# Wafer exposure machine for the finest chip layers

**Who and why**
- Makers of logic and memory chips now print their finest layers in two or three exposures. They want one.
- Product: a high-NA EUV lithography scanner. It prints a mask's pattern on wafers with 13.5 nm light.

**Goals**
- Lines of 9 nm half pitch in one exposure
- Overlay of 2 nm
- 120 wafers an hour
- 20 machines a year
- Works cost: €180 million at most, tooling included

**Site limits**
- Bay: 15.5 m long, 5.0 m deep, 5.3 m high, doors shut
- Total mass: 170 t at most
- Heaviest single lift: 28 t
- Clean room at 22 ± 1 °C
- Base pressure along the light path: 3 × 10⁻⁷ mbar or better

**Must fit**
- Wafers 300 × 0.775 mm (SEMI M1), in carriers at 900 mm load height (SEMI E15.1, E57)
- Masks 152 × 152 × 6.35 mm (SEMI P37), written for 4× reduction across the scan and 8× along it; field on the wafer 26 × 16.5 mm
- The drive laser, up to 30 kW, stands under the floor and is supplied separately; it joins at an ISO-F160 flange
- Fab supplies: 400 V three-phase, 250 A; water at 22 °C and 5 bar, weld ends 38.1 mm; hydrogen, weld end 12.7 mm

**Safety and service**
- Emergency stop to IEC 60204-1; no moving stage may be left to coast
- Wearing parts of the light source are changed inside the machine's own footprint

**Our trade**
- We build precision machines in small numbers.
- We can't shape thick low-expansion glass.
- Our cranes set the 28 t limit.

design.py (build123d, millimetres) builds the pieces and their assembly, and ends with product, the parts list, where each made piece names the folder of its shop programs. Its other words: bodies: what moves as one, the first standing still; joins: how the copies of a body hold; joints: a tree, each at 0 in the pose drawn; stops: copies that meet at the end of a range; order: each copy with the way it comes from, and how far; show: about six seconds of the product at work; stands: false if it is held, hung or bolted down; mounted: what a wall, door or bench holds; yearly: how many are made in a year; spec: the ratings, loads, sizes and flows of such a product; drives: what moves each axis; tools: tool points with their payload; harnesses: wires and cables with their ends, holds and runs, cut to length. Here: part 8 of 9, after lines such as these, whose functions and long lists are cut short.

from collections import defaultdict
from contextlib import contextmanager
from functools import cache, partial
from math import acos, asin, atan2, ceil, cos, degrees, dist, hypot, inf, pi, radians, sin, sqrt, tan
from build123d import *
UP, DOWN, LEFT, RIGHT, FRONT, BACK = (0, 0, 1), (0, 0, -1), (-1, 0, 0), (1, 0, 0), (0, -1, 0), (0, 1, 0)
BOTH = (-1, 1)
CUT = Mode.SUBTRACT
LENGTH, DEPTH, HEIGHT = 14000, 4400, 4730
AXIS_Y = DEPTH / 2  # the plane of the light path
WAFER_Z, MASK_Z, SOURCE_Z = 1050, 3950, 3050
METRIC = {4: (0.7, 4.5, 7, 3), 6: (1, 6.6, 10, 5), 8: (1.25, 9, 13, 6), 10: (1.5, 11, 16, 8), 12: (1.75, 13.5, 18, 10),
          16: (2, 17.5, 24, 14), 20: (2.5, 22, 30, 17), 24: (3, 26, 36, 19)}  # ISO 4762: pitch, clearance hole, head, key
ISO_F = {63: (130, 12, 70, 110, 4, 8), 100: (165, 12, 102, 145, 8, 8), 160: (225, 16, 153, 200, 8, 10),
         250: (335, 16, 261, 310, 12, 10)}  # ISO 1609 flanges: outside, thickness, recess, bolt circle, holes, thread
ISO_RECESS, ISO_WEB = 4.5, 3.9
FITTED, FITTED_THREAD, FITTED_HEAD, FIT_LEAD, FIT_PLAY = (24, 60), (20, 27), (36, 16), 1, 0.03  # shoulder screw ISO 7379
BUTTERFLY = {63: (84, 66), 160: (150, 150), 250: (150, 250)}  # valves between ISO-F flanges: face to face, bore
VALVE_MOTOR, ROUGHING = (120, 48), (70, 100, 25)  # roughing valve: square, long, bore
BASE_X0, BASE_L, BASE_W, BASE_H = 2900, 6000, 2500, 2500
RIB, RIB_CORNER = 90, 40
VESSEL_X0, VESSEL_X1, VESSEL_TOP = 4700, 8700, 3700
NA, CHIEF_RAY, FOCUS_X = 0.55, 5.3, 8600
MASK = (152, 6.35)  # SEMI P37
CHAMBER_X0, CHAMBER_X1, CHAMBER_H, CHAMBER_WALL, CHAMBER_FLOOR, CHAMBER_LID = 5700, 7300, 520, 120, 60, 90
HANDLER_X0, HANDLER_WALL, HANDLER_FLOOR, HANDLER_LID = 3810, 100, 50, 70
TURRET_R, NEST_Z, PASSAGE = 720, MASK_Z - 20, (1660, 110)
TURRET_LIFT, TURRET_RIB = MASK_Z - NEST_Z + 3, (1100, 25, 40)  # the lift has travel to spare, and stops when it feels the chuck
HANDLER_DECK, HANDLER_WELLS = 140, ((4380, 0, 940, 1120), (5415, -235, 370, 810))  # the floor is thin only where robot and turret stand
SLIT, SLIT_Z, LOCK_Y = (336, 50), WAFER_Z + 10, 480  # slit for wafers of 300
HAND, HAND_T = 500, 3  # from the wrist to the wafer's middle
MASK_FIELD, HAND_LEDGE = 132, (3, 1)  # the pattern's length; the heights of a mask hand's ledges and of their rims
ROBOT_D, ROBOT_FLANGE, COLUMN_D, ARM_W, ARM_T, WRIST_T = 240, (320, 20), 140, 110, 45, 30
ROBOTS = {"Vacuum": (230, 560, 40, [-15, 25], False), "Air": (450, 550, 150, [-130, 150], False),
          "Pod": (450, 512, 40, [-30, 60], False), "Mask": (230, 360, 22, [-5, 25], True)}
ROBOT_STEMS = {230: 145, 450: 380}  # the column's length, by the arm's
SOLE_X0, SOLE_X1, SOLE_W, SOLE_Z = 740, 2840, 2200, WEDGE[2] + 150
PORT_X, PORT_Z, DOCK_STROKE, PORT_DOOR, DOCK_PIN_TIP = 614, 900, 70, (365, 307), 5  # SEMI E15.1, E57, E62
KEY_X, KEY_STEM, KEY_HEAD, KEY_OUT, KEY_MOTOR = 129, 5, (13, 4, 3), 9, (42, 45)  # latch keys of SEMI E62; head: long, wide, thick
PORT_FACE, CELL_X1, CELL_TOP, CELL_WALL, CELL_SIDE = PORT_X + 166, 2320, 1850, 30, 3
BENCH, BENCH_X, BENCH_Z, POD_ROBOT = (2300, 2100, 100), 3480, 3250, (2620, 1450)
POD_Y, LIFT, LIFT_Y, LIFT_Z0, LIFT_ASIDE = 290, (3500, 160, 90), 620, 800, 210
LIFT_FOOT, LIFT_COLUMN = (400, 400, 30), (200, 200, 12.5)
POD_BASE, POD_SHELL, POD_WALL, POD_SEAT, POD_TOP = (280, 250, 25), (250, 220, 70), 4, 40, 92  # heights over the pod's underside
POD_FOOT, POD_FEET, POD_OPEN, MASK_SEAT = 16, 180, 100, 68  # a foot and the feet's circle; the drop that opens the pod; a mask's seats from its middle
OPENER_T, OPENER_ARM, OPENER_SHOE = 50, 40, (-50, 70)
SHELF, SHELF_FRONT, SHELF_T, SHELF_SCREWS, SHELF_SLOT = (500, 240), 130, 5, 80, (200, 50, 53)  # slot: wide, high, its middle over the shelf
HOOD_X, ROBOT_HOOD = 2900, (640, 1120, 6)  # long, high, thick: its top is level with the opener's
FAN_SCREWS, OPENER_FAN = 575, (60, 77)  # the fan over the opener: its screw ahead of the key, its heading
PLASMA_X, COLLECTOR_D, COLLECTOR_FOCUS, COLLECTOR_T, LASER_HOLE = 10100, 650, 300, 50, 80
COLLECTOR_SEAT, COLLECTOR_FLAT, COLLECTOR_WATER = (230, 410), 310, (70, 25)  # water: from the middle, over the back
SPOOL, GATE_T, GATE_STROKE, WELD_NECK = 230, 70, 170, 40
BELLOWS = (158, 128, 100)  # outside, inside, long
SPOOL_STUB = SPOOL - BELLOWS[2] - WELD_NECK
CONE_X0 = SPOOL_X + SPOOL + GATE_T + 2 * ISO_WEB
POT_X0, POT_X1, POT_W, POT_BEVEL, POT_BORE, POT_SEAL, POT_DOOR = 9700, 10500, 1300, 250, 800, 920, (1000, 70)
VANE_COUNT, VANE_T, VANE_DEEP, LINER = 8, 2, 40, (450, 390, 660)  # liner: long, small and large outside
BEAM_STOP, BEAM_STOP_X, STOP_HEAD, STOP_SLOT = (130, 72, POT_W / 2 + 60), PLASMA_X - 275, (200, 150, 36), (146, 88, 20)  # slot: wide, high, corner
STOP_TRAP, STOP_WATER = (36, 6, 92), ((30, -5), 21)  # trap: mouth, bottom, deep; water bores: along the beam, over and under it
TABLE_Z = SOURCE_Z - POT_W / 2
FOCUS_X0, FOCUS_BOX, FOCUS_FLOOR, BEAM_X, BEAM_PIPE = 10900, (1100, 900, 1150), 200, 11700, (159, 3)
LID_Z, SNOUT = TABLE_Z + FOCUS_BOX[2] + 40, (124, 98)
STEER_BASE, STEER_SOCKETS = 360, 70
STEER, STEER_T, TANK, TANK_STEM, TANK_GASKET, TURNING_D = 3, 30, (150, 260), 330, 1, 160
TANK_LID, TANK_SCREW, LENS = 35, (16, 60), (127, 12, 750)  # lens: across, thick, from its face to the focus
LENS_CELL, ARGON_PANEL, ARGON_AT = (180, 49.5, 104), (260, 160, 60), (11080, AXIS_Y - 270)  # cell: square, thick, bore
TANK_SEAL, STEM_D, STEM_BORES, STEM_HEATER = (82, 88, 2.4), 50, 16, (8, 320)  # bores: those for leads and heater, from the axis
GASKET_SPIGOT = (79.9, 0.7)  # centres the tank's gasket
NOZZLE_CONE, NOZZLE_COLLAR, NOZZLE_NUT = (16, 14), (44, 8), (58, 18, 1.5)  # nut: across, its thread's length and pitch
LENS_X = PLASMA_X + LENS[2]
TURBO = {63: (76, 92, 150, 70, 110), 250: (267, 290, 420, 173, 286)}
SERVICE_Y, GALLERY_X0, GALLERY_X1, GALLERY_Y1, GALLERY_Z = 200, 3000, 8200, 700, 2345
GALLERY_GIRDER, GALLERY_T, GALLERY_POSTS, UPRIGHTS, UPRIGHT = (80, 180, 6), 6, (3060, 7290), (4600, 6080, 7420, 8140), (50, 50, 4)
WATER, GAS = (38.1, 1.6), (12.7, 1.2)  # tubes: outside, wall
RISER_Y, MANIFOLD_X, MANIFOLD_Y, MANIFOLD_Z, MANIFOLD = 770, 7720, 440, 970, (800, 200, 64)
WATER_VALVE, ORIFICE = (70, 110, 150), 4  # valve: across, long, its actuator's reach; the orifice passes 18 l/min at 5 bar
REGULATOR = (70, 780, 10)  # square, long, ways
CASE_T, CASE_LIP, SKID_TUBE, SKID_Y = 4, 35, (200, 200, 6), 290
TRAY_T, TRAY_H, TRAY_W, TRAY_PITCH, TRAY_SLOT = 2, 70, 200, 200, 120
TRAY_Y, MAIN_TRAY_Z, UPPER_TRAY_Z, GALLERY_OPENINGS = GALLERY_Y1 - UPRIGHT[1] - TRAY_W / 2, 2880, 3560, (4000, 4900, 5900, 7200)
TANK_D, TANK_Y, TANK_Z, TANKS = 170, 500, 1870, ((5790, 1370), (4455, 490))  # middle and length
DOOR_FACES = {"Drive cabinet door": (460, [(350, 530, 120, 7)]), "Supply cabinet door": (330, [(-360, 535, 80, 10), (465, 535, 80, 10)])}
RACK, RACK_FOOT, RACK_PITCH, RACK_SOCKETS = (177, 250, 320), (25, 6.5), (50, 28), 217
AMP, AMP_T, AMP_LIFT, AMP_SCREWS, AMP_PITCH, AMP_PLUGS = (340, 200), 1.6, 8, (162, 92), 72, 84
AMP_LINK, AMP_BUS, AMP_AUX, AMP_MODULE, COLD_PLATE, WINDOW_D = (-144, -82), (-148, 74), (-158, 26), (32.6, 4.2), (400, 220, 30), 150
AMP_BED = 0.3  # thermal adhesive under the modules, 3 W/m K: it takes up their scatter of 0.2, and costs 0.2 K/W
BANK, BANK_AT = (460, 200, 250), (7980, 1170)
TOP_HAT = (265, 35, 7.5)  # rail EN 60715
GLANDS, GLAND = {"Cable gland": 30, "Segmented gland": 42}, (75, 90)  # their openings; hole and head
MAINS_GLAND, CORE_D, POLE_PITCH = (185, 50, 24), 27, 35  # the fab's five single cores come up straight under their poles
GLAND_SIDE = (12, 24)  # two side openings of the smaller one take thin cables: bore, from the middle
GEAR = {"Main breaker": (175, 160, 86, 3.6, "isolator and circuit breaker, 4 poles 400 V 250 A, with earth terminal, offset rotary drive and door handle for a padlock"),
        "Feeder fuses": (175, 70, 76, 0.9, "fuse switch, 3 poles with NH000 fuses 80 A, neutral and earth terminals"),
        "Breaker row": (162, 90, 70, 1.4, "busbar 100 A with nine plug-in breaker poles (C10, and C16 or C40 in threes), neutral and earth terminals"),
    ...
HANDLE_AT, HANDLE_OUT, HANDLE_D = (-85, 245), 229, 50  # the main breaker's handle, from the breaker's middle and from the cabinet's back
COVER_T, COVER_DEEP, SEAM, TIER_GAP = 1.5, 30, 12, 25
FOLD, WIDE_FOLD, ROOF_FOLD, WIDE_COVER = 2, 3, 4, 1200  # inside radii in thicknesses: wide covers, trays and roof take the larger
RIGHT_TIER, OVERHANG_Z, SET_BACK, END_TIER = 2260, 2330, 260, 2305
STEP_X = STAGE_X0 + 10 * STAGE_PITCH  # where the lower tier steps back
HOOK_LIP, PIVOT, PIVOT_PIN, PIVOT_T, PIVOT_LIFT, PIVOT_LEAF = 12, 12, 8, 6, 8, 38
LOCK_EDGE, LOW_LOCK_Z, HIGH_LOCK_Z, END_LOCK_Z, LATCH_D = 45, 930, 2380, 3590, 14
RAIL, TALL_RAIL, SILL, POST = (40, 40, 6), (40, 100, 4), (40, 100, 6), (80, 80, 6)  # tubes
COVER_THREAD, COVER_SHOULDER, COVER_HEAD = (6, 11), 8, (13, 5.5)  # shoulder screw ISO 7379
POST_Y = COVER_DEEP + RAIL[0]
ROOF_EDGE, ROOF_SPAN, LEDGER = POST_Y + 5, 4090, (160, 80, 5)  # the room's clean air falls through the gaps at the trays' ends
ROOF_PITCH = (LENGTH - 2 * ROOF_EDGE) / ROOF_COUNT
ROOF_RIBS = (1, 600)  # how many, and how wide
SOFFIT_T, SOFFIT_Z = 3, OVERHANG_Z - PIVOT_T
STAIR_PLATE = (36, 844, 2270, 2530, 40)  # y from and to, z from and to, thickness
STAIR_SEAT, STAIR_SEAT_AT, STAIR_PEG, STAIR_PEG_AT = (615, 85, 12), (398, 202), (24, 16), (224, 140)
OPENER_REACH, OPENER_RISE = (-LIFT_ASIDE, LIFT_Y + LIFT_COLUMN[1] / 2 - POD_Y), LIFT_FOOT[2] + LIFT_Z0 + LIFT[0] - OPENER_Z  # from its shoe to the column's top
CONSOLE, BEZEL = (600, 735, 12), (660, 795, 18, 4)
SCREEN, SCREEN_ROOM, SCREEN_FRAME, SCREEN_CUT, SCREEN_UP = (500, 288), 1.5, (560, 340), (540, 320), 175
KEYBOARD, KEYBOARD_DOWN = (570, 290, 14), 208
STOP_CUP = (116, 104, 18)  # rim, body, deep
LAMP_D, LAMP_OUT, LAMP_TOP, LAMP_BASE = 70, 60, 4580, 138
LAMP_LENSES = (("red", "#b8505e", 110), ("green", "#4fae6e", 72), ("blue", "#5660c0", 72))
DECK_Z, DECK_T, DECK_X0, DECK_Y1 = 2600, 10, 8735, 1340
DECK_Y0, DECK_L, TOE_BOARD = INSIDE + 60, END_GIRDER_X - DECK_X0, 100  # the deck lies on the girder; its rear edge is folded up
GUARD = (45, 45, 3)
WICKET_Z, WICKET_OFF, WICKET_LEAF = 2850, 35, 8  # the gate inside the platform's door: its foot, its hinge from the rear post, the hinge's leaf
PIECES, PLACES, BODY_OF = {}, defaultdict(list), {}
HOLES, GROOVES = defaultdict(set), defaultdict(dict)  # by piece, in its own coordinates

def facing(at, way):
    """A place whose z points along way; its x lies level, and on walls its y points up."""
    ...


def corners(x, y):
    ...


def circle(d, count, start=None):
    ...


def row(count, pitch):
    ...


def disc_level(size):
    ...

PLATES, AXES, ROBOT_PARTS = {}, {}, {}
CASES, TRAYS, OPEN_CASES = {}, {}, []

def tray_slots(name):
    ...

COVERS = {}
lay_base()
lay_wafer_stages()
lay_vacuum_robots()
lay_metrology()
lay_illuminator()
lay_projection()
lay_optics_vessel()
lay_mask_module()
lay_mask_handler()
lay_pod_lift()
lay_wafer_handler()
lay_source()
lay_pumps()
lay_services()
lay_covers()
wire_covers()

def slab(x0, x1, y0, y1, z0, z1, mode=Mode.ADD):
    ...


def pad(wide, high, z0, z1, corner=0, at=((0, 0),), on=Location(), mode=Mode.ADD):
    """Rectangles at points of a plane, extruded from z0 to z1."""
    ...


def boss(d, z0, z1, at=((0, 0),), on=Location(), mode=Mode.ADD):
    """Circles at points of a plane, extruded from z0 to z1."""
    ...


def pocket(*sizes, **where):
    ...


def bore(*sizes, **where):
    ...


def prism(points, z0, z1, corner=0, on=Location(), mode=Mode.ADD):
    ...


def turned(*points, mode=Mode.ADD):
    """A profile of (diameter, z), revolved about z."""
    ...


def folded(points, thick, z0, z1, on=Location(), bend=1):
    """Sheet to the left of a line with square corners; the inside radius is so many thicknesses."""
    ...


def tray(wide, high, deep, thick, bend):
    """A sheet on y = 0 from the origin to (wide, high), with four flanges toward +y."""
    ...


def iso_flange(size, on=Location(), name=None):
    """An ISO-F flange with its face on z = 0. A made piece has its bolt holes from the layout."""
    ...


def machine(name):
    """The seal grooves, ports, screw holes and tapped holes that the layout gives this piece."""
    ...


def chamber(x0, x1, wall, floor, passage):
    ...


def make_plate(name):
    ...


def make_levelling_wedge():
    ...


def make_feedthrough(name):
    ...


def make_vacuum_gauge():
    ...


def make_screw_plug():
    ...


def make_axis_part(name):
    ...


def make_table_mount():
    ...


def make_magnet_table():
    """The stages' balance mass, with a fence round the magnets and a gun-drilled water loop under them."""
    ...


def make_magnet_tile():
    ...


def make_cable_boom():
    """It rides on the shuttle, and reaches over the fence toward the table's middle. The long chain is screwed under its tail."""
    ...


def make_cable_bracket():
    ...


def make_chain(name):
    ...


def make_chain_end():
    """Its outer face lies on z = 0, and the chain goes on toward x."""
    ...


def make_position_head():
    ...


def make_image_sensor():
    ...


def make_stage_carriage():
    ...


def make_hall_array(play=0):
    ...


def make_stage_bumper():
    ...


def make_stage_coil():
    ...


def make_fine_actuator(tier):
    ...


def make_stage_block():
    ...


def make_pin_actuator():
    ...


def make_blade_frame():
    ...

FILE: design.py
def make_robot_part(name):
    kind, which = ROBOT_PARTS[name]
    arm, tall, out, lift, hung = ROBOTS[kind]
    top, stem = ROBOT_FLANGE[1] + 10 if hung else tall, ROBOT_STEMS[arm]
    with BuildPart() as part:
        if which == "case":
            boss(ROBOT_D, top - tall, top)
            boss(ROBOT_FLANGE[0], 0, ROBOT_FLANGE[1])
            bore(COLUMN_D + 0.2, top + out - stem + lift[0], top)
        elif which == "column":
            boss(COLUMN_D, -stem, 0)
        elif which == "wrist":
            boss(ARM_W - 20, 0.1, WRIST_T)
        else:
            with BuildSketch(Plane.XY.offset(0.1)):
                with Locations((arm / 2, 0)):
                    SlotCenterToCenter(arm, COLUMN_D if which == "upper arm" else ARM_W)
            extrude(amount=ARM_T - 0.1)
            fillet(part.edges().group_by(Axis.Z)[-1], 6)
        machine(name)
    return part.part


def make_wafer_hand():
    with BuildPart() as part:
        prism([(-45, -45), (HAND - 200, -45), (HAND - 130, -85), (HAND + 100, -85), (HAND + 100, -50), (HAND - 60, -50),
               (HAND - 60, 50), (HAND + 100, 50), (HAND + 100, 85), (HAND - 130, 85), (HAND - 200, 45), (-45, 45)], 0, HAND_T, 12)
        machine("Wafer hand")
    return part.part


def make_mask_hand():
    with BuildPart() as part:
        pad(HAND + 125, 90, 0, HAND_T, 12, at=[((HAND + 35) / 2, 0)])
        pocket(MASK_FIELD, 66, 0, HAND_T, 8, at=[(HAND, 0)])
        pad(MASK[0] + 8, 60, HAND_T, HAND_T + sum(HAND_LEDGE), at=[(HAND, 0)])  # the mask lies on two ledges, by the ends that are clear of its pattern
        pocket(MASK_FIELD + 8, 60, HAND_T, HAND_T + sum(HAND_LEDGE), at=[(HAND, 0)])
        pocket(MASK[0] + 0.8, 60, HAND_T + HAND_LEDGE[0], HAND_T + sum(HAND_LEDGE), at=[(HAND, 0)])
        machine("Mask hand")
    return part.part


def make_aligner_stand():
    tall = SLIT_Z - 125 - SOLE_Z
    with BuildPart() as part:
        prism([(-60, -tall), (60, -tall), (60, -70), (80, -30), (80, 0), (-220, 0), (-220, -30), (-60, -130)], -80, 80, on=facing((0, 0, 0), FRONT))
        pad(120, 250, -tall, 20 - tall)
        machine("Aligner stand")
    return part.part


def make_aligner_motor():
    with BuildPart() as part:
        turned((20, 0), (150, 0), (150, 10), (110, 10), (110, 81), (80.2, 81), (80.2, 13), (20, 13))
        machine("Aligner motor")
    return part.part


def make_aligner_rotor():
    with BuildPart() as part:
        turned((20, 13.1), (80, 13.1), (80, 85), (20, 85))
        machine("Aligner rotor")
    return part.part


def make_aligner_chuck():
    with BuildPart() as part:
        turned((6, 0), (70, 0), (80, 30), (80, 40), (6, 40))
        machine("Aligner chuck")
    return part.part


def make_edge_sensor():
    with BuildPart() as part:
        slab(-55, 20, -36, 36, 0, 10)
        prism([(-55, 10), (20, 10), (20, 95), (-25, 95), (-25, 155), (20, 155), (20, 185), (-55, 185)], -18, 18, on=facing((0, 0, 0), FRONT))
        machine("Edge sensor")
    return part.part


def make_dock_plate():
    """Three kinematic pins of SEMI E57 carry the FOUP."""
    with BuildPart() as part:
        pad(290, 300, 0, 12, 15)
        boss(12, 12, 25, at=[(80, -115), (80, 115), (-120, 0)])
        fillet(part.edges().group_by(Axis.Z)[-1], DOCK_PIN_TIP)
        machine("Dock plate")
    return part.part


def make_opener_mast():
    with BuildPart() as part:
        slab(-20, 70, -50, 50, 0, 15)
        slab(-20, 25, -50, 50, 15, 615)
        machine("Opener mast")
    return part.part


def make_port_door():
    with BuildPart() as part:
        pad(*PORT_DOOR, -CELL_WALL, 0, 38)
        boss(9, 0, 11, at=[(70, 105), (-70, -105)])  # registration pins of SEMI E62
        machine("Port door")
    return part.part


def make_key_actuator():
    d, long = KEY_MOTOR
    with BuildPart() as part:
        turned((KEY_STEM + 0.1, -12), (20, -12), (20, 0), (d, 0), (d, long), (0, long), (0, 20), (KEY_STEM + 0.1, 20))
    return part.part


def make_latch_key():
    tip = -CELL_WALL - KEY_OUT
    with BuildPart() as part:
        boss(KEY_STEM, tip + KEY_HEAD[2], 19.9)
        pad(KEY_HEAD[1], KEY_HEAD[0], tip, tip + KEY_HEAD[2], 1)
    return part.part


def make_door_arm():
    with BuildPart() as part:
        prism([(-345, -95), (-60, -95), (-60, -CELL_WALL), (-140, -CELL_WALL), (-140, -75), (-345, -75)], -50, 50, on=facing((0, 0, 0), RIGHT))
        machine("Door arm")
    return part.part


def make_cell_side():
    with BuildPart() as part:
        pad(CELL_X1 - PORT_FACE, CELL_TOP - SOLE_Z - 4, -CELL_SIDE, 0, 5)
        pocket(20, 160, -CELL_SIDE, 0, 8, at=[(u, -680) for u in row(20, 60)])  # the clean air leaves low down
        machine("Cell side")
    return part.part


def make_fan_filter_unit():
    with BuildPart() as part:
        pad(1175, 575, 0, 10)
        pad(1120, 540, 10, 200, 8)
        boss(400, 200, 230)
        bore(340, 150, 230)
        machine("Fan filter unit")
    return part.part


def make_handler_chamber():
    with BuildPart() as part:
        chamber(HANDLER_X0, CHAMBER_X0, HANDLER_WALL, HANDLER_DECK, 1)
        for x, v, *size in HANDLER_WELLS:
            pocket(*size, HANDLER_FLOOR, HANDLER_DECK, RIB_CORNER, at=[(x - (HANDLER_X0 + CHAMBER_X0) / 2, v)])
        pocket(*SLIT, -HANDLER_WALL, 0, 10, on=facing(((HANDLER_X0 - CHAMBER_X0) / 2, 0, NEST_Z - VESSEL_TOP), LEFT))  # to the mask lock
        for way in (FRONT, BACK):  # niches for the screws into the vessel
            pocket(80, 150, -55, 0, 12, at=[(0, 115)], on=facing((VESSEL_X0 + 450 - (HANDLER_X0 + CHAMBER_X0) / 2, way[1] * BASE_W / 2, 0), way))
        machine("Handler chamber")
    return part.part


def make_turret_case():
    with BuildPart() as part:
        turned((0, 0), (280, 0), (280, 15), (220, 15), (220, 120), (160.2, 120), (160.2, 40), (0, 40))
        machine("Turret case")
    return part.part


def make_turret_ram():
    with BuildPart() as part:
        turned((0, 40.1), (160, 40.1), (160, 135), (120.2, 135), (120.2, 70), (0, 70))
    return part.part


def make_turret_rotor():
    with BuildPart() as part:
        boss(120, 70.1, NEST_Z - 27 - VESSEL_TOP - HANDLER_FLOOR)
        machine("Turret rotor")
    return part.part


def make_turret_arm():
    """A nest for a 152 mm mask at each end, on two ledges outside its pattern; the hand passes between them."""
    ends = [(s * TURRET_R, 0) for s in BOTH]
    with BuildPart() as part:
        with BuildSketch() as plan:
            Rectangle(2 * TURRET_R, 120)
            with Locations(*ends):
                Rectangle(176, 176)
            fillet(plan.vertices(), 6)
        extrude(amount=15)
        pad(176, 30, 15, 31, 6, at=[(x, s * 73) for x, _ in ends for s in BOTH])
        pocket(MASK[0] + 0.8, MASK[0] + 0.8, 27, 31, 2, at=ends)
        pocket(220, 70, 0, 15, 20, at=[(s * u, 0) for s in BOTH for u in (220, 480)])
        pad(*TURRET_RIB[:2], 15, TURRET_RIB[2], at=[(0, s * (120 - TURRET_RIB[1]) / 2) for s in BOTH])
        machine("Turret arm")
    return part.part


def make_robot_hood():
    long, high, thick = ROBOT_HOOD
    half = BENCH[1] / 2 + thick
    with BuildPart() as part:
        folded([(half, -90), (half, high), (-half, high), (-half, -90)], thick, -long / 2, long / 2, on=facing((0, 0, 0), RIGHT), bend=1.6)
        pocket(515, 1115, high - thick, high, 10)
        pocket(400, 300, half - thick, half, 20, at=[(-long / 2, 640)], on=facing((0, 0, 0), FRONT))  # the robot reaches the lift through here
        machine("Robot hood")
    return part.part


def make_pod_shelf():
    back = LIFT_Y - LIFT[2] - POD_Y
    with BuildPart() as part:
        folded([(-SHELF_FRONT, -SHELF_T), (back, -SHELF_T), (back, SHELF[1])], SHELF_T, -SHELF[0] / 2, SHELF[0] / 2, on=facing((0, 0, 0), RIGHT), bend=1.6)
        pocket(*SHELF_SLOT[:2], -back, SHELF_T - back, 10, at=[(0, SHELF_SLOT[2])], on=facing((0, 0, 0), FRONT))  # hand and mask pass through here
        bore(POD_FOOT + 0.4, -SHELF_T, 0, at=circle(POD_FEET, 3, 90))
        machine("Pod shelf")
    return part.part


def make_mask_pod():
    with BuildPart() as part:
        pad(*POD_BASE[:2], 0, POD_BASE[2], 20)
        pad(*[side - 2 * POD_WALL - 0.4 for side in POD_SHELL[:2]], POD_BASE[2], POD_BASE[2] + POD_WALL, 21)
        boss(16, POD_BASE[2], POD_SEAT, at=corners(MASK_SEAT, MASK_SEAT))
        boss(POD_FOOT, -SHELF_T, 0, at=circle(POD_FEET, 3, 90))
    return part.part


def make_pod_shell():
    wide, deep, high = POD_SHELL
    ledge = POD_TOP - KEY_OUT + KEY_HEAD[2] + 0.5
    with BuildPart() as part:
        pad(wide, deep, POD_BASE[2], high, 25)
        pocket(wide - 2 * POD_WALL, deep - 2 * POD_WALL, POD_BASE[2], high - POD_WALL, 25 - POD_WALL)
        boss(50, high, POD_TOP)
        pad(110, 110, POD_TOP - 7, POD_TOP, 10)
        pocket(KEY_STEM + 0.6, KEY_HEAD[0] + 1, ledge, POD_TOP, 1)
        bore(KEY_HEAD[0] + 3, ledge - 2 * KEY_HEAD[2], ledge)  # the opener's key turns in here
    return part.part


def make_pod_opener():
    """A cranked arm that lies across the lift's column: its shoe hangs over the pod, and its nose carries a fan."""
    (toe, heel), end, top = OPENER_SHOE, hypot(*OPENER_REACH) + 0.6 * LIFT_COLUMN[0], OPENER_RISE + OPENER_ARM
    nose = -OPENER_FAN[0] - 15
    with BuildPart() as part:
        prism([(toe, 0), (heel + OPENER_ARM, 0), (heel + OPENER_ARM, OPENER_RISE), (end, OPENER_RISE), (end, top), (nose, top), (nose, OPENER_RISE), (heel, OPENER_RISE),
               (heel, CELL_WALL), (toe, CELL_WALL)], -OPENER_T / 2, OPENER_T / 2, 8)
        machine("Pod opener")
    return part.part


# ---- Source and pumps
def make_focus_spool():
    with BuildPart() as part:
        turned((30, 0), (BEAM_PIPE[0], 0), (BEAM_PIPE[0], SPOOL_STUB), (70, SPOOL_STUB), (50, 40), (30, 40))  # narrows to the intermediate focus, and so parts the two vacuums
    return part.part


def make_source_bellows():
    outside, inside, long = BELLOWS
    with BuildPart() as part:
        turned((inside, 0), (outside, 0), (outside, long), (inside, long))
    return part.part


def make_source_gate_valve():
    outside, _, recess, *_ = ISO_F[160]
    with BuildPart() as part:
        boss(outside, 0, GATE_T)
        slab(-outside / 2, outside / 2, 0, 297, 8, GATE_T - 8)
        boss(64, 297, 565, at=[(0, GATE_T / 2)], on=facing((0, 0, 0), BACK))
        bore(151, 0, GATE_T)
        for z in (0, GATE_T - ISO_RECESS):
            bore(recess, z, z + ISO_RECESS)
        slab(-84, 84, -84, GATE_STROKE + 84, 26, GATE_T - 26, CUT)
        machine("Source gate valve")
    return part.part


def make_source_gate():
    with BuildPart() as part:
        boss(167.8, 26.1, GATE_T - 26.1, at=[(0, GATE_STROKE)])
    return part.part


def make_source_vessel():
    with BuildPart() as part:
        pad(POT_W, POT_W, 0, POT_X1 - POT_X0)
        chamfer(part.edges().filter_by(Axis.Z), POT_BEVEL)
        bore(POT_BORE, 0, POT_X1 - POT_X0)
        pocket(STOP_SLOT[1], STOP_SLOT[0], -POT_W / 4, 0, STOP_SLOT[2], on=facing((-POT_W / 2, 0, BEAM_STOP_X - POT_X0), LEFT))
        machine("Source vessel")
    return part.part


def make_beam_stop(trap=STOP_TRAP):
    long, high, reach = BEAM_STOP
    with BuildPart() as part:
        pad(*STOP_HEAD[:2], 0, STOP_HEAD[2])
        pad(long, high, -reach, 0)
        if trap:
            with Locations(facing((long / 2, 0, -POT_W / 2), LEFT)):
                Cone(trap[0] / 2, trap[1] / 2, trap[2], align=(Align.CENTER, Align.CENTER, Align.MIN), mode=CUT)
        machine("Beam stop")
    return part.part


def make_source_cone():
    long, wide = POT_X0 - CONE_X0, POT_BORE + 90
    with BuildPart() as part:
        turned((0, 16), (176, 16), (176, 80), (wide + 30, long - 80), (wide + 30, long - 40), (POT_DOOR[0], long - 40), (POT_DOOR[0], long), (0, long))
        iso_flange(160, name="Source cone")
        turned((0, 0), (150, 0), (150, 30), (164, 90), (wide - 10, long - 70), (wide - 10, long), (0, long), mode=CUT)
    return part.part


def make_vane_cone():
    long, small, large = LINER
    with BuildPart() as part:
        turned((large - 12, 0), (POT_BORE + 66, 0), (POT_BORE + 66, 12), (large, 12), (small, long), (small - 12, long))
        machine("Vane cone")
    return part.part


def make_vane():
    long, small, large = LINER
    with BuildPart() as part:
        prism([(large / 2 - 6.02, 0), (small / 2 - 6.02, long), (small / 2 - 6 - VANE_DEEP, long), (large / 2 - 6 - 1.5 * VANE_DEEP, 0)], -VANE_T / 2, VANE_T / 2, on=facing((0, 0, 0), FRONT))
    return part.part


def make_collector_door():
    seat, (inner, outer) = PLASMA_X + COLLECTOR_FOCUS + COLLECTOR_T - POT_X1, COLLECTOR_SEAT
    with BuildPart() as part:
        turned((0, 0), (inner, 0), (inner, seat), (outer, seat), (outer, 0), (POT_DOOR[0], 0), (POT_DOOR[0], POT_DOOR[1]), (0, POT_DOOR[1]))
        machine("Collector door")
    return part.part


def make_collector(flat=COLLECTOR_FLAT):
    """An ellipsoid with the plasma at one focus and the intermediate focus at the other."""
    major = COLLECTOR_FOCUS + (PLASMA_X - FOCUS_X) / 2
    minor = sqrt(major ** 2 - (PLASMA_X - FOCUS_X) ** 2 / 4)
    with BuildPart() as part:
        with BuildSketch(Plane.XZ):
            with Locations((LASER_HOLE / 2, 0)):
                Rectangle((COLLECTOR_D - LASER_HOLE) / 2, COLLECTOR_FOCUS, align=Align.MIN)
            with Locations((0, COLLECTOR_T + major)):
                Ellipse(minor, major, mode=CUT)
        revolve(axis=Axis.Z)
        slab(-COLLECTOR_D, flat, -COLLECTOR_D, flat, 0, COLLECTOR_FOCUS, Mode.INTERSECT)  # seats of the water plugs
        machine("Collector")
    return part.part


def make_steering_stage(tier):
    with BuildPart() as part:
        pad(*[260 if tier else STEER_BASE] * 2, 0.1 * bool(tier), STEER_T, 15)
        if tier:
            boss(26, 130, 230, on=facing((0, 0, STEER_T / 2), RIGHT))  # motor
        bore(70, 0, STEER_T)
        machine(f"Steering stage {tier}")
    return part.part


def make_tin_tank():
    with BuildPart() as part:
        turned((0, NOZZLE_CONE[1] - TANK_STEM), (NOZZLE_CONE[0], -TANK_STEM), (STEM_D, -TANK_STEM), (STEM_D, -GASKET_SPIGOT[1]), (GASKET_SPIGOT[0], -GASKET_SPIGOT[1]), (GASKET_SPIGOT[0], 0),
               (220, 0), (220, 20), (TANK[0], 20), (TANK[0], TANK[1]),
               (TANK_SEAL[1], TANK[1]), (TANK_SEAL[1], TANK[1] - TANK_SEAL[2]), (80, TANK[1] - TANK_SEAL[2]), (80, 50), (10, 25), (0, 25))
        machine("Tin tank")
    return part.part


def make_tank_gasket():
    with BuildPart() as part:
        turned((80, 0), (88, 0), (88, TANK_GASKET), (80, TANK_GASKET))
    return part.part


def make_tin_tank_lid():
    with BuildPart() as part:
        turned((4, -8), (79.8, -8), (79.8, 0), (TANK[0], 0), (TANK[0], TANK_LID), (12.7, TANK_LID), (12.7, 60), (4, 60))  # weld end 12.7 for the argon
        machine("Tin tank lid")
    return part.part


def make_tin_heater():
    with BuildPart() as part:
        turned((TANK[0], 0), (TANK[0] + 10, 0), (TANK[0] + 10, 180), (TANK[0], 180))
        slab(TANK[0] / 2 + 2, TANK[0] / 2 + 40, -25, 25, 60, 120)  # terminal box
        slab(-TANK[0] / 2 - 22, -TANK[0] / 2 - 2, -11, 11, 0, 180)  # lugs, with the slit between them
        slab(-TANK[0], 0, -2, 2, 0, 180, CUT)
        machine("Tin heater")
    return part.part


def make_droplet_nozzle():
    (cone, deep), (collar, thick) = NOZZLE_CONE, NOZZLE_COLLAR
    with BuildPart() as part:
        turned((1, -deep / 2), (cone / 2, -deep / 2), (cone, 0), (cone, 0.5), (collar, 0.5), (collar, thick), (24, thick), (24, 36), (6, 60), (1, 60))
    return part.part


def make_nozzle_nut():
    (outside, long, _), thick = NOZZLE_NUT, NOZZLE_COLLAR[1]
    with BuildPart() as part:
        turned((STEM_D, -long), (outside, -long), (outside, thick + 4), (25, thick + 4), (25, thick), (STEM_D, thick))
        prism(circle(41.6, 6), thick + 4, thick + 12)
        bore(25, thick, thick + 12)
    return part.part


def make_stem_heater():
    with BuildPart() as part:
        boss(STEM_HEATER[0], 0, STEM_HEATER[1])
    return part.part


def make_tank_seal():
    inside, outside, high = TANK_SEAL
    with BuildPart() as part:
        turned((inside, -high), (outside, -high), (outside, 0), (inside, 0))
        bore(outside - 1, 0.5 - high, -0.5)
    return part.part


def make_tin_catcher():
    with BuildPart() as part:
        boss(TANK[0], ISO_F[160][1], 420)
        iso_flange(160, name="Tin catcher")
        turned((0, 0), (134, 0), (134, 380), (60, 405), (0, 405), mode=CUT)
    return part.part


def make_droplet_camera():
    with BuildPart() as part:
        turned((0, 12), (70, 12), (70, 120), (88, 160), (88, 380), (0, 380))
        pad(60, 60, 380, 450, 5)
        iso_flange(63)
    return part.part


def make_laser_snout():
    long, (outside, thick, *_) = LENS_X - POT_X1 - POT_DOOR[1], ISO_F[100]
    with BuildPart() as part:
        boss(SNOUT[0], thick, long)
        boss(outside, long - thick, long)
        iso_flange(100, name="Laser snout")
        bore(SNOUT[1], 0, long)
    return part.part


def make_lens_cell():
    side, thick, eye = LENS_CELL
    with BuildPart() as part:
        pad(side, side, 0, thick, 8)
        bore(eye, 0, thick)
        bore(LENS[0] + 0.3, 0, LENS[1])
        machine("Lens cell")
    return part.part


def make_argon_panel():
    long, wide, high = ARGON_PANEL
    with BuildPart() as part:
        pad(long, wide, 0, 8, 8)
        pad(long - 20, wide - 60, 8, high)
        boss(46, high, high + 90, at=[(-90, 22), (35, 22)])  # solenoids of the supply and the vent
        boss(64, high, high + 120, at=[(-28, 16)])  # regulator
        boss(28, high, high + 70, at=[(90, 22), (90, -22)])  # relief valve and silencer
        boss(14, high, high + 20, at=[(-90, -36)])
        boss(63, 22, 50, at=[(-90, high + 48)], on=facing((0, 0, 0), FRONT))  # gauge
        machine("Argon panel")
    return part.part


def make_focusing_lens():
    with BuildPart() as part:
        boss(LENS[0], 0, LENS[1])
    return part.part


def make_focus_housing():
    long, wide, high = FOCUS_BOX
    with BuildPart() as part:
        pad(long, wide, 0, high, 40)
        pocket(long - 160, wide - 160, FOCUS_FLOOR, high, 80)
        machine("Focus housing")
    return part.part


def make_turning_mirror():
    with BuildPart() as part:
        boss(TURNING_D, -90, TABLE_Z + FOCUS_BOX[2] - SOURCE_Z)
        split(bisect_by=Plane((0, 0, 0), z_dir=(1, 0, 1)))
        machine("Turning mirror")
    return part.part


def make_weld_flange(size):
    with BuildPart() as part:
        boss(BEAM_PIPE[0], ISO_F[size][1], WELD_NECK)
        iso_flange(size, name=f"Weld flange {size}")
        bore(BEAM_PIPE[0] - 8, 0, WELD_NECK)
    return part.part


def make_turbo_pump(size):
    tube, foot, long, out, level = TURBO[size]
    backing = facing((out, 0, level), RIGHT)
    rim_d, neck, recess = (55, 44.5, 41.2) if size == 250 else (22, 20, 8)  # KF40, hose union
    with BuildPart() as part:
        turned((0, 12), (tube, 12), (tube, long / 2), (foot, long / 2 + 10), (foot, long), (0, long))
        iso_flange(size)
        slab(-foot / 3, foot / 3, -0.6 * foot, 0, 0.55 * long, long - 4)  # drive electronics
        boss(neck, -40, -3, on=backing)
        boss(rim_d, -3, 0, on=backing)
        bore(recess, -2.5 if size == 250 else -20, 0, on=backing)
        turned((0, 0), (tube - 8, 0), (tube - 8, 0.4 * long), (0.4 * tube, 0.4 * long), (0.4 * tube, 12), (0, 12), mode=CUT)
    return part.part


# ---- Services
def make_butterfly_valve(size):
    (outside, _, _, pcd, count, thread), (long, bore_d), (motor, side), level = ISO_F[size], BUTTERFLY[size], VALVE_MOTOR, disc_level(size)
    with BuildPart() as part:
        turned((bore_d, 0), (outside, 0), (outside, long), (bore_d, long))
        slab(-outside / 2 - motor, 6 - outside / 2, -side / 2, side / 2, level - side / 2, level + side / 2)
        bore(METRIC[thread][1], 0, long, at=circle(pcd, count))
        boss(bore_d - 0.8, -2, 2, on=facing((0, 0, level), FRONT))
        boss(10, -bore_d / 2 - 12, bore_d / 2 + 12, on=facing((0, 0, level), RIGHT))
    return part.part


def make_roughing_valve():
    side, long, bore_d = ROUGHING
    with BuildPart() as part:
        boss(36, -14, 0)
        pad(side, side, 0, long, 8)
        bore(bore_d, -14, 30)
    return part.part


def make_relief_valve():
    _, long, bore_d = ROUGHING
    with BuildPart() as part:
        boss(36, -14, long)
        prism(circle(57.7, 6), 0, 20)
        bore(bore_d, -14, 60)
    return part.part


def make_fitted_screw():
    (d, long), (size, thread), (head, high) = FITTED, FITTED_THREAD, FITTED_HEAD
    with BuildPart() as part:
        turned((0, -long - thread), (size, -long - thread), (size, -long), (d - 2 * FIT_LEAD, -long), (d - FIT_PLAY, FIT_LEAD - long), (d - FIT_PLAY, 0), (head, 0), (head, high), (0, high))
        prism(circle(13.9, 6), high - 10, high, mode=CUT)
    return part.part


def make_control_rack():
    wide, deep, high = RACK
    with BuildPart() as part:
        pad(wide, deep, 0, high, 4)
        pad(wide, deep + 2 * RACK_FOOT[0], 0, RACK_FOOT[1], 4)
        pocket(wide - 40, 6, high - 3, high, at=[(0, v) for v in row(12, 16)])  # vents
        machine("Control rack")
    return part.part


def make_capacitor_bank():
    wide, deep, high = BANK
    with BuildPart() as part:
        pad(wide, deep, 0, high, 4)
        pad(wide, deep + 2 * RACK_FOOT[0], 0, RACK_FOOT[1], 4)
        machine("Capacitor bank")
    return part.part


def make_cold_plate():
    """The power modules under the board are bonded to its four pads."""
    with BuildPart() as part:
        pad(*COLD_PLATE[:2], -COLD_PLATE[2], 0)
        pad(36, 16, 0, AMP_LIFT - AMP_MODULE[1] - AMP_BED, 3, at=[(u, AMP_MODULE[0]) for u in row(4, AMP_PITCH)])
        boss(10, 0, AMP_LIFT, at=[*corners(*AMP_SCREWS), *[(u, s * AMP_SCREWS[1]) for u in row(3, AMP_PITCH) for s in BOTH]])
        boss(10, 0, AMP_LIFT, at=[(-AMP_SCREWS[0], AMP_AUX[1] + 16)])  # takes the push of the 24 V plug
        machine("Cold plate")
    return part.part


def make_amplifier_board():
    with BuildPart() as part:
        pad(*AMP, 0, AMP_T)
        plugs = [(*AMP_BUS, 10.85), *[(u, AMP_PLUGS, 8) for u in row(4, AMP_PITCH)]]
        bore(3, 0, AMP_T, at=[(u + half * s, v + 3.2) for u, v, half in plugs for s in BOTH])  # pegs of the Mega-Fit headers
        machine("Amplifier board")
    return part.part


def make_top_hat_rail():
    long, wide, high = TOP_HAT
    with BuildPart() as part:
        pad(long, wide - 8, 0, high)
        pad(long, wide, high - 1, high)
        pocket(long, wide - 10, 1, high)
    return part.part


def make_gear(name):
    (wide, high, deep, *_), (_, rail_w, rail_h) = GEAR[name], TOP_HAT
    with BuildPart() as part:
        pad(wide, high, rail_h, rail_h + deep, 2)
        pad(30, rail_w + 3, rail_h - 3, rail_h)  # two claws, with barbs behind the rail's lips
        pocket(30, rail_w - 1.2, 0, rail_h)
        pocket(30, rail_w + 0.1, rail_h - 1.05, rail_h)
        pocket(wide, 1.5, rail_h, rail_h + 20, at=[(0, s * (rail_w / 2 + v)) for s in BOTH for v in (-0.7, 2.25)])
        if name == "Main breaker":  # its drive leads up past the fuses, and out through the door beside the covers' mullion
            boss(HANDLE_D, deep, deep + 30)
            with BuildSketch(Plane.XY.offset(deep + 30)):
                SlotCenterPoint([v / 2 for v in HANDLE_AT], HANDLE_AT, HANDLE_D + 4)
            extrude(amount=26)
            boss(HANDLE_D, deep + 56, HANDLE_OUT, at=[HANDLE_AT])
            bore(12.1, HANDLE_OUT - 40, HANDLE_OUT, at=[HANDLE_AT])
    return part.part


def make_breaker_handle():
    with BuildPart() as part:
        turned((0, -39.9), (12, -39.9), (12, 0.1), (HANDLE_D + 20, 0.1), (HANDLE_D + 20, 12), (0, 12))
        pad(24, 135, 12, 42, 10, at=[(0, 37.5)])
        bore(9, -12, 12, at=[(v, 32) for v in (-10, 10)], on=facing((0, 0, 0), RIGHT))  # for padlocks
    return part.part


def make_cable_gland(name):
    inside, (neck, head) = GLANDS[name], GLAND
    with BuildPart() as part:
        turned((inside, 20), (head - 8, 20), (head, 12), (head, 0), (neck - 0.2, 0), (neck - 0.2, -CASE_T), (neck + 1.2, -CASE_T), (neck - 1, -CASE_T - 4), (neck - 3, -CASE_T - 4),
               (neck - 3, 14), (neck - 7, 14), (neck - 7, 0), (inside, 0))
        if name == "Cable gland":
            bore(GLAND_SIDE[0], 0, 20, at=[(0, s * GLAND_SIDE[1]) for s in BOTH])
        for turn in (0, 45, 90, 135):  # slits between the latches
            pocket(head, 12, -CASE_T - 4, 0, on=Rot(0, 0, turn))
    return part.part


def make_mains_gland():
    long, wide, high = MAINS_GLAND
    with BuildPart() as part:
        pad(long + 44, wide, 0, RACK_FOOT[1], 5)
        pad(long, wide, RACK_FOOT[1], high)
        bore(CORE_D, 0, high, at=[(u, 0) for u in row(5, POLE_PITCH)])
        machine("Mains gland")
    return part.part


def make_case_part(name):
    (wide, deep, high), which, vents = CASES[name]
    edge, front = (FOLD + 1) * COVER_T, facing((0, 0, 0), FRONT)
    with BuildPart() as part:
        if which == "chassis":
            folded([(COVER_T, CASE_LIP), (COVER_T, 0), (deep, 0), (deep, high), (COVER_T, high), (COVER_T, high - CASE_LIP)], CASE_T, edge, wide - edge, on=facing((0, 0, 0), RIGHT))
        elif which == "door":
            pad(wide - 16, high - 8, 0, COVER_T, 5, at=[(wide / 2, high / 2)], on=front)
        else:
            folded([(0, deep), (0, 0), (wide, 0), (wide, deep)], COVER_T, 1, high - 1, bend=FOLD)
        if which == "open hood":
            pocket(wide - 50, high - 2 * CASE_LIP, -COVER_T, 0, 8, at=[(wide / 2, high / 2)], on=front)
        if vents:
            grip, fields = DOOR_FACES.get(name, (0.4 * high, []))
            slots = [(wide / 2 + u, z) for u in row((wide - 80) // 28, 28) for z in (80, high - 80)]
            pocket(14, 55, -COVER_T, COVER_T, at=[slot for slot in slots if all(dist(slot, at[::2]) > d + 25 for at, _, d, *_ in HOLES[name])], on=front)
            pocket(110, 30, -COVER_T, COVER_T, 12, at=[(wide / 2, grip)], on=front)
            for u, z, long, count in fields:
                pocket(long, 8, -COVER_T, COVER_T, at=[(wide / 2 + u, z + v) for v in row(count, 18)], on=front)
        machine(name)
    return part.part


def make_cable_tray(name):
    with BuildPart() as part:
        folded([(0, TRAY_H), (0, 0), (TRAY_W, 0), (TRAY_W, TRAY_H)], TRAY_T, 0, TRAYS[name], on=facing((0, 0, 0), RIGHT), bend=WIDE_FOLD)
        pocket(TRAY_SLOT, TRAY_SLOT, 0, TRAY_T, 10, at=[(u, TRAY_W / 2) for u in tray_slots(name)])
        pocket(TRAY_SLOT, 24, -TRAY_T, 0, at=[(u, 40) for u in tray_slots(name)], on=facing((0, 0, 0), FRONT))
        machine(name)
    return part.part


def make_gallery_deck():
    with BuildPart() as part:
        slab(0, GALLERY_X1 - GALLERY_X0, 0, GALLERY_Y1 - SERVICE_Y, 0, GALLERY_T)
        pocket(240, 160, 0, GALLERY_T, 30, at=[(x - GALLERY_X0, 320) for x in GALLERY_OPENINGS])  # cables and hoses pass
        machine("Gallery deck")
    return part.part


def make_buffer_tank(long):
    hang = GALLERY_Z - TANK_Z
    with BuildPart() as part:
        boss(TANK_D, -long / 2, long / 2, on=facing((0, 0, 0), RIGHT))
        fillet(part.edges().filter_by(GeomType.CIRCLE), 35)
        for s in BOTH:
            boss(TANK_D + 10, -20, 20, on=facing((s * (long / 2 - 90), 0, 0), RIGHT))
        pad(30, 60, 0, hang, at=[(s * (long / 2 - 90), 0) for s in BOTH])
        boss(130, 0, TANK_D / 2 + 25, on=facing((0, 0, 0), FRONT))  # inspection flange
    return part.part


def make_water_manifold():
    with BuildPart() as part:
        pad(*MANIFOLD[:2], -MANIFOLD[2], 0)
        machine("Water manifold")
    return part.part


def make_water_valve():
    d, long, out = WATER_VALVE
    with BuildPart() as part:
        boss(WATER[0], 0, long)
        boss(d, 20, long - 20)
        slab(d / 2 - 10, out, 10 - d / 2, d / 2 - 10, 25, long - 25)
        bore(25, 0, long)
    return part.part


def make_channel_plug():
    with BuildPart() as part:
        turned((0, -15), (31.8, -15), (31.8, 0), (50, 0), (50, 6), (0, 6))
    return part.part


def make_flow_regulator():
    side, long, ways = REGULATOR
    with BuildPart() as part:
        pad(side, side, 0, long, 6)
        boss(30, 0, 35, at=[(0, 490 + v) for v in row(ways, 56)], on=facing((0, side / 2, 0), BACK))  # setting knobs
        boss(18, 0, 30, at=[(0, 490 + v) for v in row(ways, 56)], on=facing((0, -side / 2, 0), FRONT))  # hose nipples
        bore(25, 0, long - 20)
    return part.part


def make_gas_stick():
    with BuildPart() as part:
        pad(340, 100, 0, 8, 5)
        pad(340, 40, 8, 50)
        boss(38, 50, 120, at=[(u, 0) for u in (-130, -70, -10, 140)])
        pad(80, 38, 50, 150, 3, at=[(65, 0)])
        machine("Gas stick")
    return part.part


def make_gas_gland():
    with BuildPart() as part:
        turned((0, -16), (20, -16), (20, 0), (12.7, 0), (12.7, 60), (0, 60))
        prism(circle(31.2, 6), 0, 14)
        bore(10, -16, 60)
    return part.part


# ---- Covers and controls
def make_cover(name):
    wide, high, kind, cuts = COVERS[name]
    face, bend = facing((0, 0, 0), FRONT), WIDE_FOLD if wide > WIDE_COVER else FOLD
    radius = (bend + 1) * COVER_T
    with BuildPart() as part:
        tray(wide, high, COVER_DEEP, COVER_T, bend)
        if kind == "hung":  # the top flange runs on over the rail, and hooks behind it
            back = POST_Y + 2 * COVER_T
            folded([(back, high - HOOK_LIP), (back, high), (COVER_DEEP, high)], COVER_T, wide / 4, 3 * wide / 4, on=facing((0, 0, 0), RIGHT), bend=bend)
        elif kind != "plain":
            edge, pin = (0, PIVOT) if kind == "left" else (wide, wide - PIVOT)
            bore(PIVOT_PIN + 0.2, 0, high, at=[(pin, PIVOT)])
            slab(edge - radius, edge + radius, 0, COVER_DEEP, high - PIVOT_LEAF - 2 * PIVOT_LIFT, high, CUT)  # the side flange clears the upper pivot
            slab(edge - PIVOT, edge + PIVOT, 2 * PIVOT, COVER_DEEP, 0, high, CUT)  # and the heel clears the rails
        if name == "End front panel":  # its flanges stop short of the front rails
            slab(0, RAIL[0], COVER_T, COVER_DEEP, 0, high, CUT)
            pocket(2 * RAIL[0], 2 * radius, -COVER_T, 0, at=[(0, 0), (0, high)], on=face)
            slab(0, radius, 0, COVER_T, 0, high, CUT)
        for u, z, *size in cuts:
            pocket(*size, -COVER_T, 0, 5, at=[(u, z)], on=face) if len(size) == 2 else bore(*size, -COVER_T, 0, at=[(u, z)], on=face)
        machine(name)
    return part.part

def make_roof_tray():
    """Ribbed along its span. The top rails stop it long before it can leave a ledger."""
    half, (count, wide), low = (ROOF_PITCH - 4) / 2, ROOF_RIBS, COVER_T - COVER_DEEP
    ribs = [(u + s * wide / 2, z) for u in row(count, -ROOF_PITCH / (count + 1)) for s, z in ((1, 0), (1, low), (-1, low), (-1, 0))]
    with BuildPart() as part:
        folded([(half, -COVER_DEEP), (half, 0), *ribs, (-half, 0), (-half, -COVER_DEEP)], COVER_T, -ROOF_SPAN / 2, ROOF_SPAN / 2, on=facing((0, 0, 0), FRONT), bend=ROOF_FOLD)
    return part.part


def make_soffit():
    with BuildPart() as part:
        slab(0, LENGTH - RAIL[0] - STEP_X, 0, SET_BACK + RAIL[0], 0, SOFFIT_T)
        machine("Soffit")
    return part.part


def make_stair_plate():
    y0, y1, z0, z1, thick = STAIR_PLATE
    wide, high, notch = y1 - y0, z1 - z0, SET_BACK + POST_Y + 2 - y0
    with BuildPart() as part:
        prism([(notch, 0), (wide, 0), (wide, high), (0, high), (0, OVERHANG_Z - z0 - 5), (notch, OVERHANG_Z - z0 - 5)], 0, thick, 8)
        pocket(*STAIR_SEAT[:2], thick - STAIR_SEAT[2], thick, 8, at=[STAIR_SEAT_AT])  # the service stair hooks in here
        boss(STAIR_PEG[0], thick, thick + STAIR_PEG[1], at=[STAIR_PEG_AT])
        machine("Stair plate")
    return part.part


def make_platform_deck():
    with BuildPart() as part:
        folded([(0, 0), (DECK_Y1 - DECK_Y0, 0), (DECK_Y1 - DECK_Y0, DECK_T + TOE_BOARD)], DECK_T, 2, DECK_L - 2, on=facing((0, 0, 0), RIGHT), bend=FOLD)
        slab(0, 250, DECK_Y1 - 410 - DECK_Y0, DECK_Y1, 0, DECK_T + TOE_BOARD, CUT)  # passes the base frame, and lets risers through
        bore(80, 0, DECK_T, at=[(PLASMA_X - DECK_X0, AXIS_Y - POT_W / 2 - BUTTERFLY[250][0] - TURBO[250][4] - DECK_Y0)])  # the source's foreline
        machine("Platform deck")
    return part.part


def make_door_pivot(flat=False, twin=False):
    """A twin serves the two doors that hang back to back at a seam."""
    half, rail_face, top = PIVOT - COVER_T, COVER_DEEP - PIVOT, -FOLD * COVER_T
    pins = [0, 2 * PIVOT + SEAM][:1 + twin]
    with BuildPart() as part:
        if flat:
            slab(-half, pins[-1] + half, rail_face, rail_face + PIVOT_LEAF, -PIVOT_T, -COVER_T)
        else:
            slab(-half, pins[-1] + half, rail_face - 4, rail_face, -PIVOT_LEAF, top)
        for u in pins:
            slab(u - half, u + half, 0, rail_face, -PIVOT_T, top)
            boss(2 * (half + top), -PIVOT_T, 0, at=[(u, 0)])
            boss(PIVOT_PIN, 0, PIVOT_LIFT - 1, at=[(u, 0)])
    return part.part


def make_gate_hinge():
    """The spring lies within the spigot, whose sleeve grips the tube"""
    half = GUARD[0] / 2
    with BuildPart() as part:
        slab(-half, half, -half, WICKET_OFF, -WICKET_LEAF, 0)
        slab(-half, half, WICKET_OFF - WICKET_LEAF, WICKET_OFF, -50, 0)
        boss(GUARD[0] - 2 * GUARD[2] - 0.2, 0, 60)
    return part.part


def make_sensor(long):
    with BuildPart() as part:
        turned((0, -long), (18, -long), (18, 0), (12, 0), (12, 14), (0, 14))
        prism(circle(27.7, 6), 0, 4)
    return part.part


def make_latch_housing():
    with BuildPart() as part:
        turned((9, 2), (18, 2), (18, 0), (LATCH_D, 0), (LATCH_D, -POST_Y), (9, -POST_Y))
    return part.part


def make_latch_cam():
    with BuildPart() as part:
        boss(8.9, -POST_Y - 1, 1.5)
        slab(-8, LOCK_EDGE - 5, -8, 8, -POST_Y - 3, -POST_Y - 0.1)
        pocket(6, 2, -2, 1.5)
    return part.part


def make_console_plate():
    with BuildPart() as part:
        pad(*CONSOLE[:2], 0, CONSOLE[2], 6)
        pocket(*SCREEN_CUT, 0, CONSOLE[2], 5, at=[(0, SCREEN_UP)])
        machine("Console plate")
    return part.part


def make_console_bezel(bevel=BEZEL[3]):
    with BuildPart() as part:
        pad(*BEZEL[:2], 0, BEZEL[2], 10)
        if bevel:
            chamfer(part.edges().group_by(Axis.Z)[-1], bevel)
        pocket(CONSOLE[0] + 1, CONSOLE[1] + 1, 0, BEZEL[2], 6)
    return part.part


def make_touch_panel():
    with BuildPart() as part:
        pad(*SCREEN_FRAME, 0, 6, 6)
        pad(*SCREEN_CUT, -40, 0, 5)
        pocket(*[side + 2 * SCREEN_ROOM for side in SCREEN], 4.5, 6)  # the glass is bedded in silicone
        pad(30, SCREEN_CUT[1] + 1.2, -CONSOLE[2] - 3, -CONSOLE[2], at=[(-180, 0), (180, 0)])  # spring clips
        pocket(40, 3, -40, -1, at=corners(180, SCREEN_CUT[1] / 2 - 2.7))
    return part.part


def make_touch_screen():
    with BuildPart() as part:
        pad(*SCREEN, 4.5, 6)
    return part.part


def make_keyboard_hinge():
    with BuildPart() as part:
        slab(-KEYBOARD[0] / 2, KEYBOARD[0] / 2, -KEYBOARD[2], -0.1, 0, KEYBOARD[2] - 0.1)
        machine("Keyboard hinge")
    return part.part


def make_keyboard():
    with BuildPart() as part:
        slab(-KEYBOARD[0] / 2, KEYBOARD[0] / 2, 0, KEYBOARD[1], 0.5, KEYBOARD[2])
        pocket(440, 140, 0, 3, 5, at=[(0, 110)])  # the keys
    return part.part


def make_stop_cup():
    rim_d, d, deep = STOP_CUP
    with BuildPart() as part:
        turned((22.3, -deep), (84, -deep), (d - 4, 2), (rim_d - 2, 2), (rim_d, 1), (rim_d, 0), (d, 0), (d, -deep - COVER_T), (22.3, -deep - COVER_T))
    return part.part


def make_stop_label():
    with BuildPart() as part:
        turned((22.3, 0), (80, 0), (80, 0.5), (22.3, 0.5))
    return part.part


def make_stop_body():
    with BuildPart() as part:
        turned((0, -13), (22, -13), (22, 0), (29.5, 0), (29.5, 11), (18.3, 11), (18.3, 5), (0, 5))
    return part.part


def make_stop_head():
    with BuildPart() as part:
        boss(48, 20, 36)
        fillet(part.edges().group_by(Axis.Z)[-1], 9)
        boss(18, 10.2, 20)
    return part.part


def make_stop_contacts():
    with BuildPart() as part:
        turned((22, -14), (29, -14), (29, -2), (22, -2))  # its collar screws onto the button
        pad(29.5, 29.5, -19, -14, 2)
        pad(9.7, 38, -47, -19, at=[(-5, 0), (5, 0)])
        pocket(4.5, 12, -41, -37, at=corners(5, 19))  # wire entries
    return part.part


def make_lamp_foot():
    with BuildPart() as part:
        boss(LAMP_D, 0, LAMP_BASE)
        slab(-30, 30, 0, LAMP_OUT, 0, LAMP_BASE)
        machine("Lamp foot")
    return part.part


def make_lamp_lens(number):
    with BuildPart() as part:
        boss(LAMP_D, 0, LAMP_LENSES[number][2])
        chamfer(part.edges().filter_by(GeomType.CIRCLE), 2)
    return part.part


def make_cover_screw():
    (size, long), (head, high) = COVER_THREAD, COVER_HEAD
    with BuildPart() as part:
        turned((0, -COVER_DEEP - long), (size, -COVER_DEEP - long), (size, -COVER_DEEP), (COVER_SHOULDER, -COVER_DEEP), (COVER_SHOULDER, 0), (head, 0), (head, high), (0, high))
        with BuildSketch(Plane.XY.offset(high)):
            RegularPolygon(2, 6, major_radius=False)
        extrude(amount=-3.3, mode=CUT)
    return part.part


def copies(name, piece):
    return [at * piece for at in PLACES[name]]


if __name__ == "__main__":
    assembly = Compound(children=[
        *copies("Levelling wedge", make_levelling_wedge()),  # Levelling wedge
        *copies("Base floor", make_plate("Base floor")),  # Base floor
        *copies("Base front", make_plate("Base front")),  # Base front
        *copies("Base rear", make_plate("Base rear")),  # Base rear
        *copies("Lock bulkhead", make_plate("Lock bulkhead")),  # Lock bulkhead
        *copies("Source bulkhead", make_plate("Source bulkhead")),  # Source bulkhead
        *copies("Base deck", make_plate("Base deck")),  # Base deck
        *copies("Feedthrough", make_feedthrough("Feedthrough")),  # Feedthrough
        *copies("Steel feedthrough", make_feedthrough("Steel feedthrough")),  # Steel feedthrough
        *copies("Blade frame", make_blade_frame()),  # Blade frame
        *copies("Vacuum gauge", make_vacuum_gauge()),  # Vacuum gauge
        *copies("Table mount", make_table_mount()),  # Table mount
        *copies("Magnet table", make_magnet_table()),  # Magnet table
        *copies("Screw plug", make_screw_plug()),  # Screw plug
        *copies("Magnet tile", make_magnet_tile()),  # Magnet tile
        *copies("Stage buffer", make_plate("Stage buffer")),  # Stage buffer
        *copies("Shuttle bed", make_axis_part("Shuttle bed")),  # Shuttle bed
        *copies("Shuttle carriage", make_axis_part("Shuttle carriage")),  # Shuttle carriage
        *copies("Cable boom", make_cable_boom()),  # Cable boom
        *copies("Cross chain", make_chain("Cross chain")),  # Cross chain
        *copies("Chain end", make_chain_end()),  # Chain end
        *copies("Stage carriage", make_stage_carriage()),  # Stage carriage
        *copies("Stage coil", make_stage_coil()),  # Stage coil
        *copies("Hall array", make_hall_array()),  # Hall array
        *copies("Stage bumper", make_stage_bumper()),  # Stage bumper
        *copies("Cable bracket", make_cable_bracket()),  # Cable bracket
        *copies("Fine actuator 0", make_fine_actuator(0)),  # Fine actuator 0
        *copies("Fine actuator 1", make_fine_actuator(1)),  # Fine actuator 1
        *copies("Fine actuator 2", make_fine_actuator(2)),  # Fine actuator 2
        *copies("Stage block", make_stage_block()),  # Stage block
        *copies("Position head", make_position_head()),  # Position head
        *copies("Image sensor", make_image_sensor()),  # Image sensor
        *copies("Pin actuator", make_pin_actuator()),  # Pin actuator
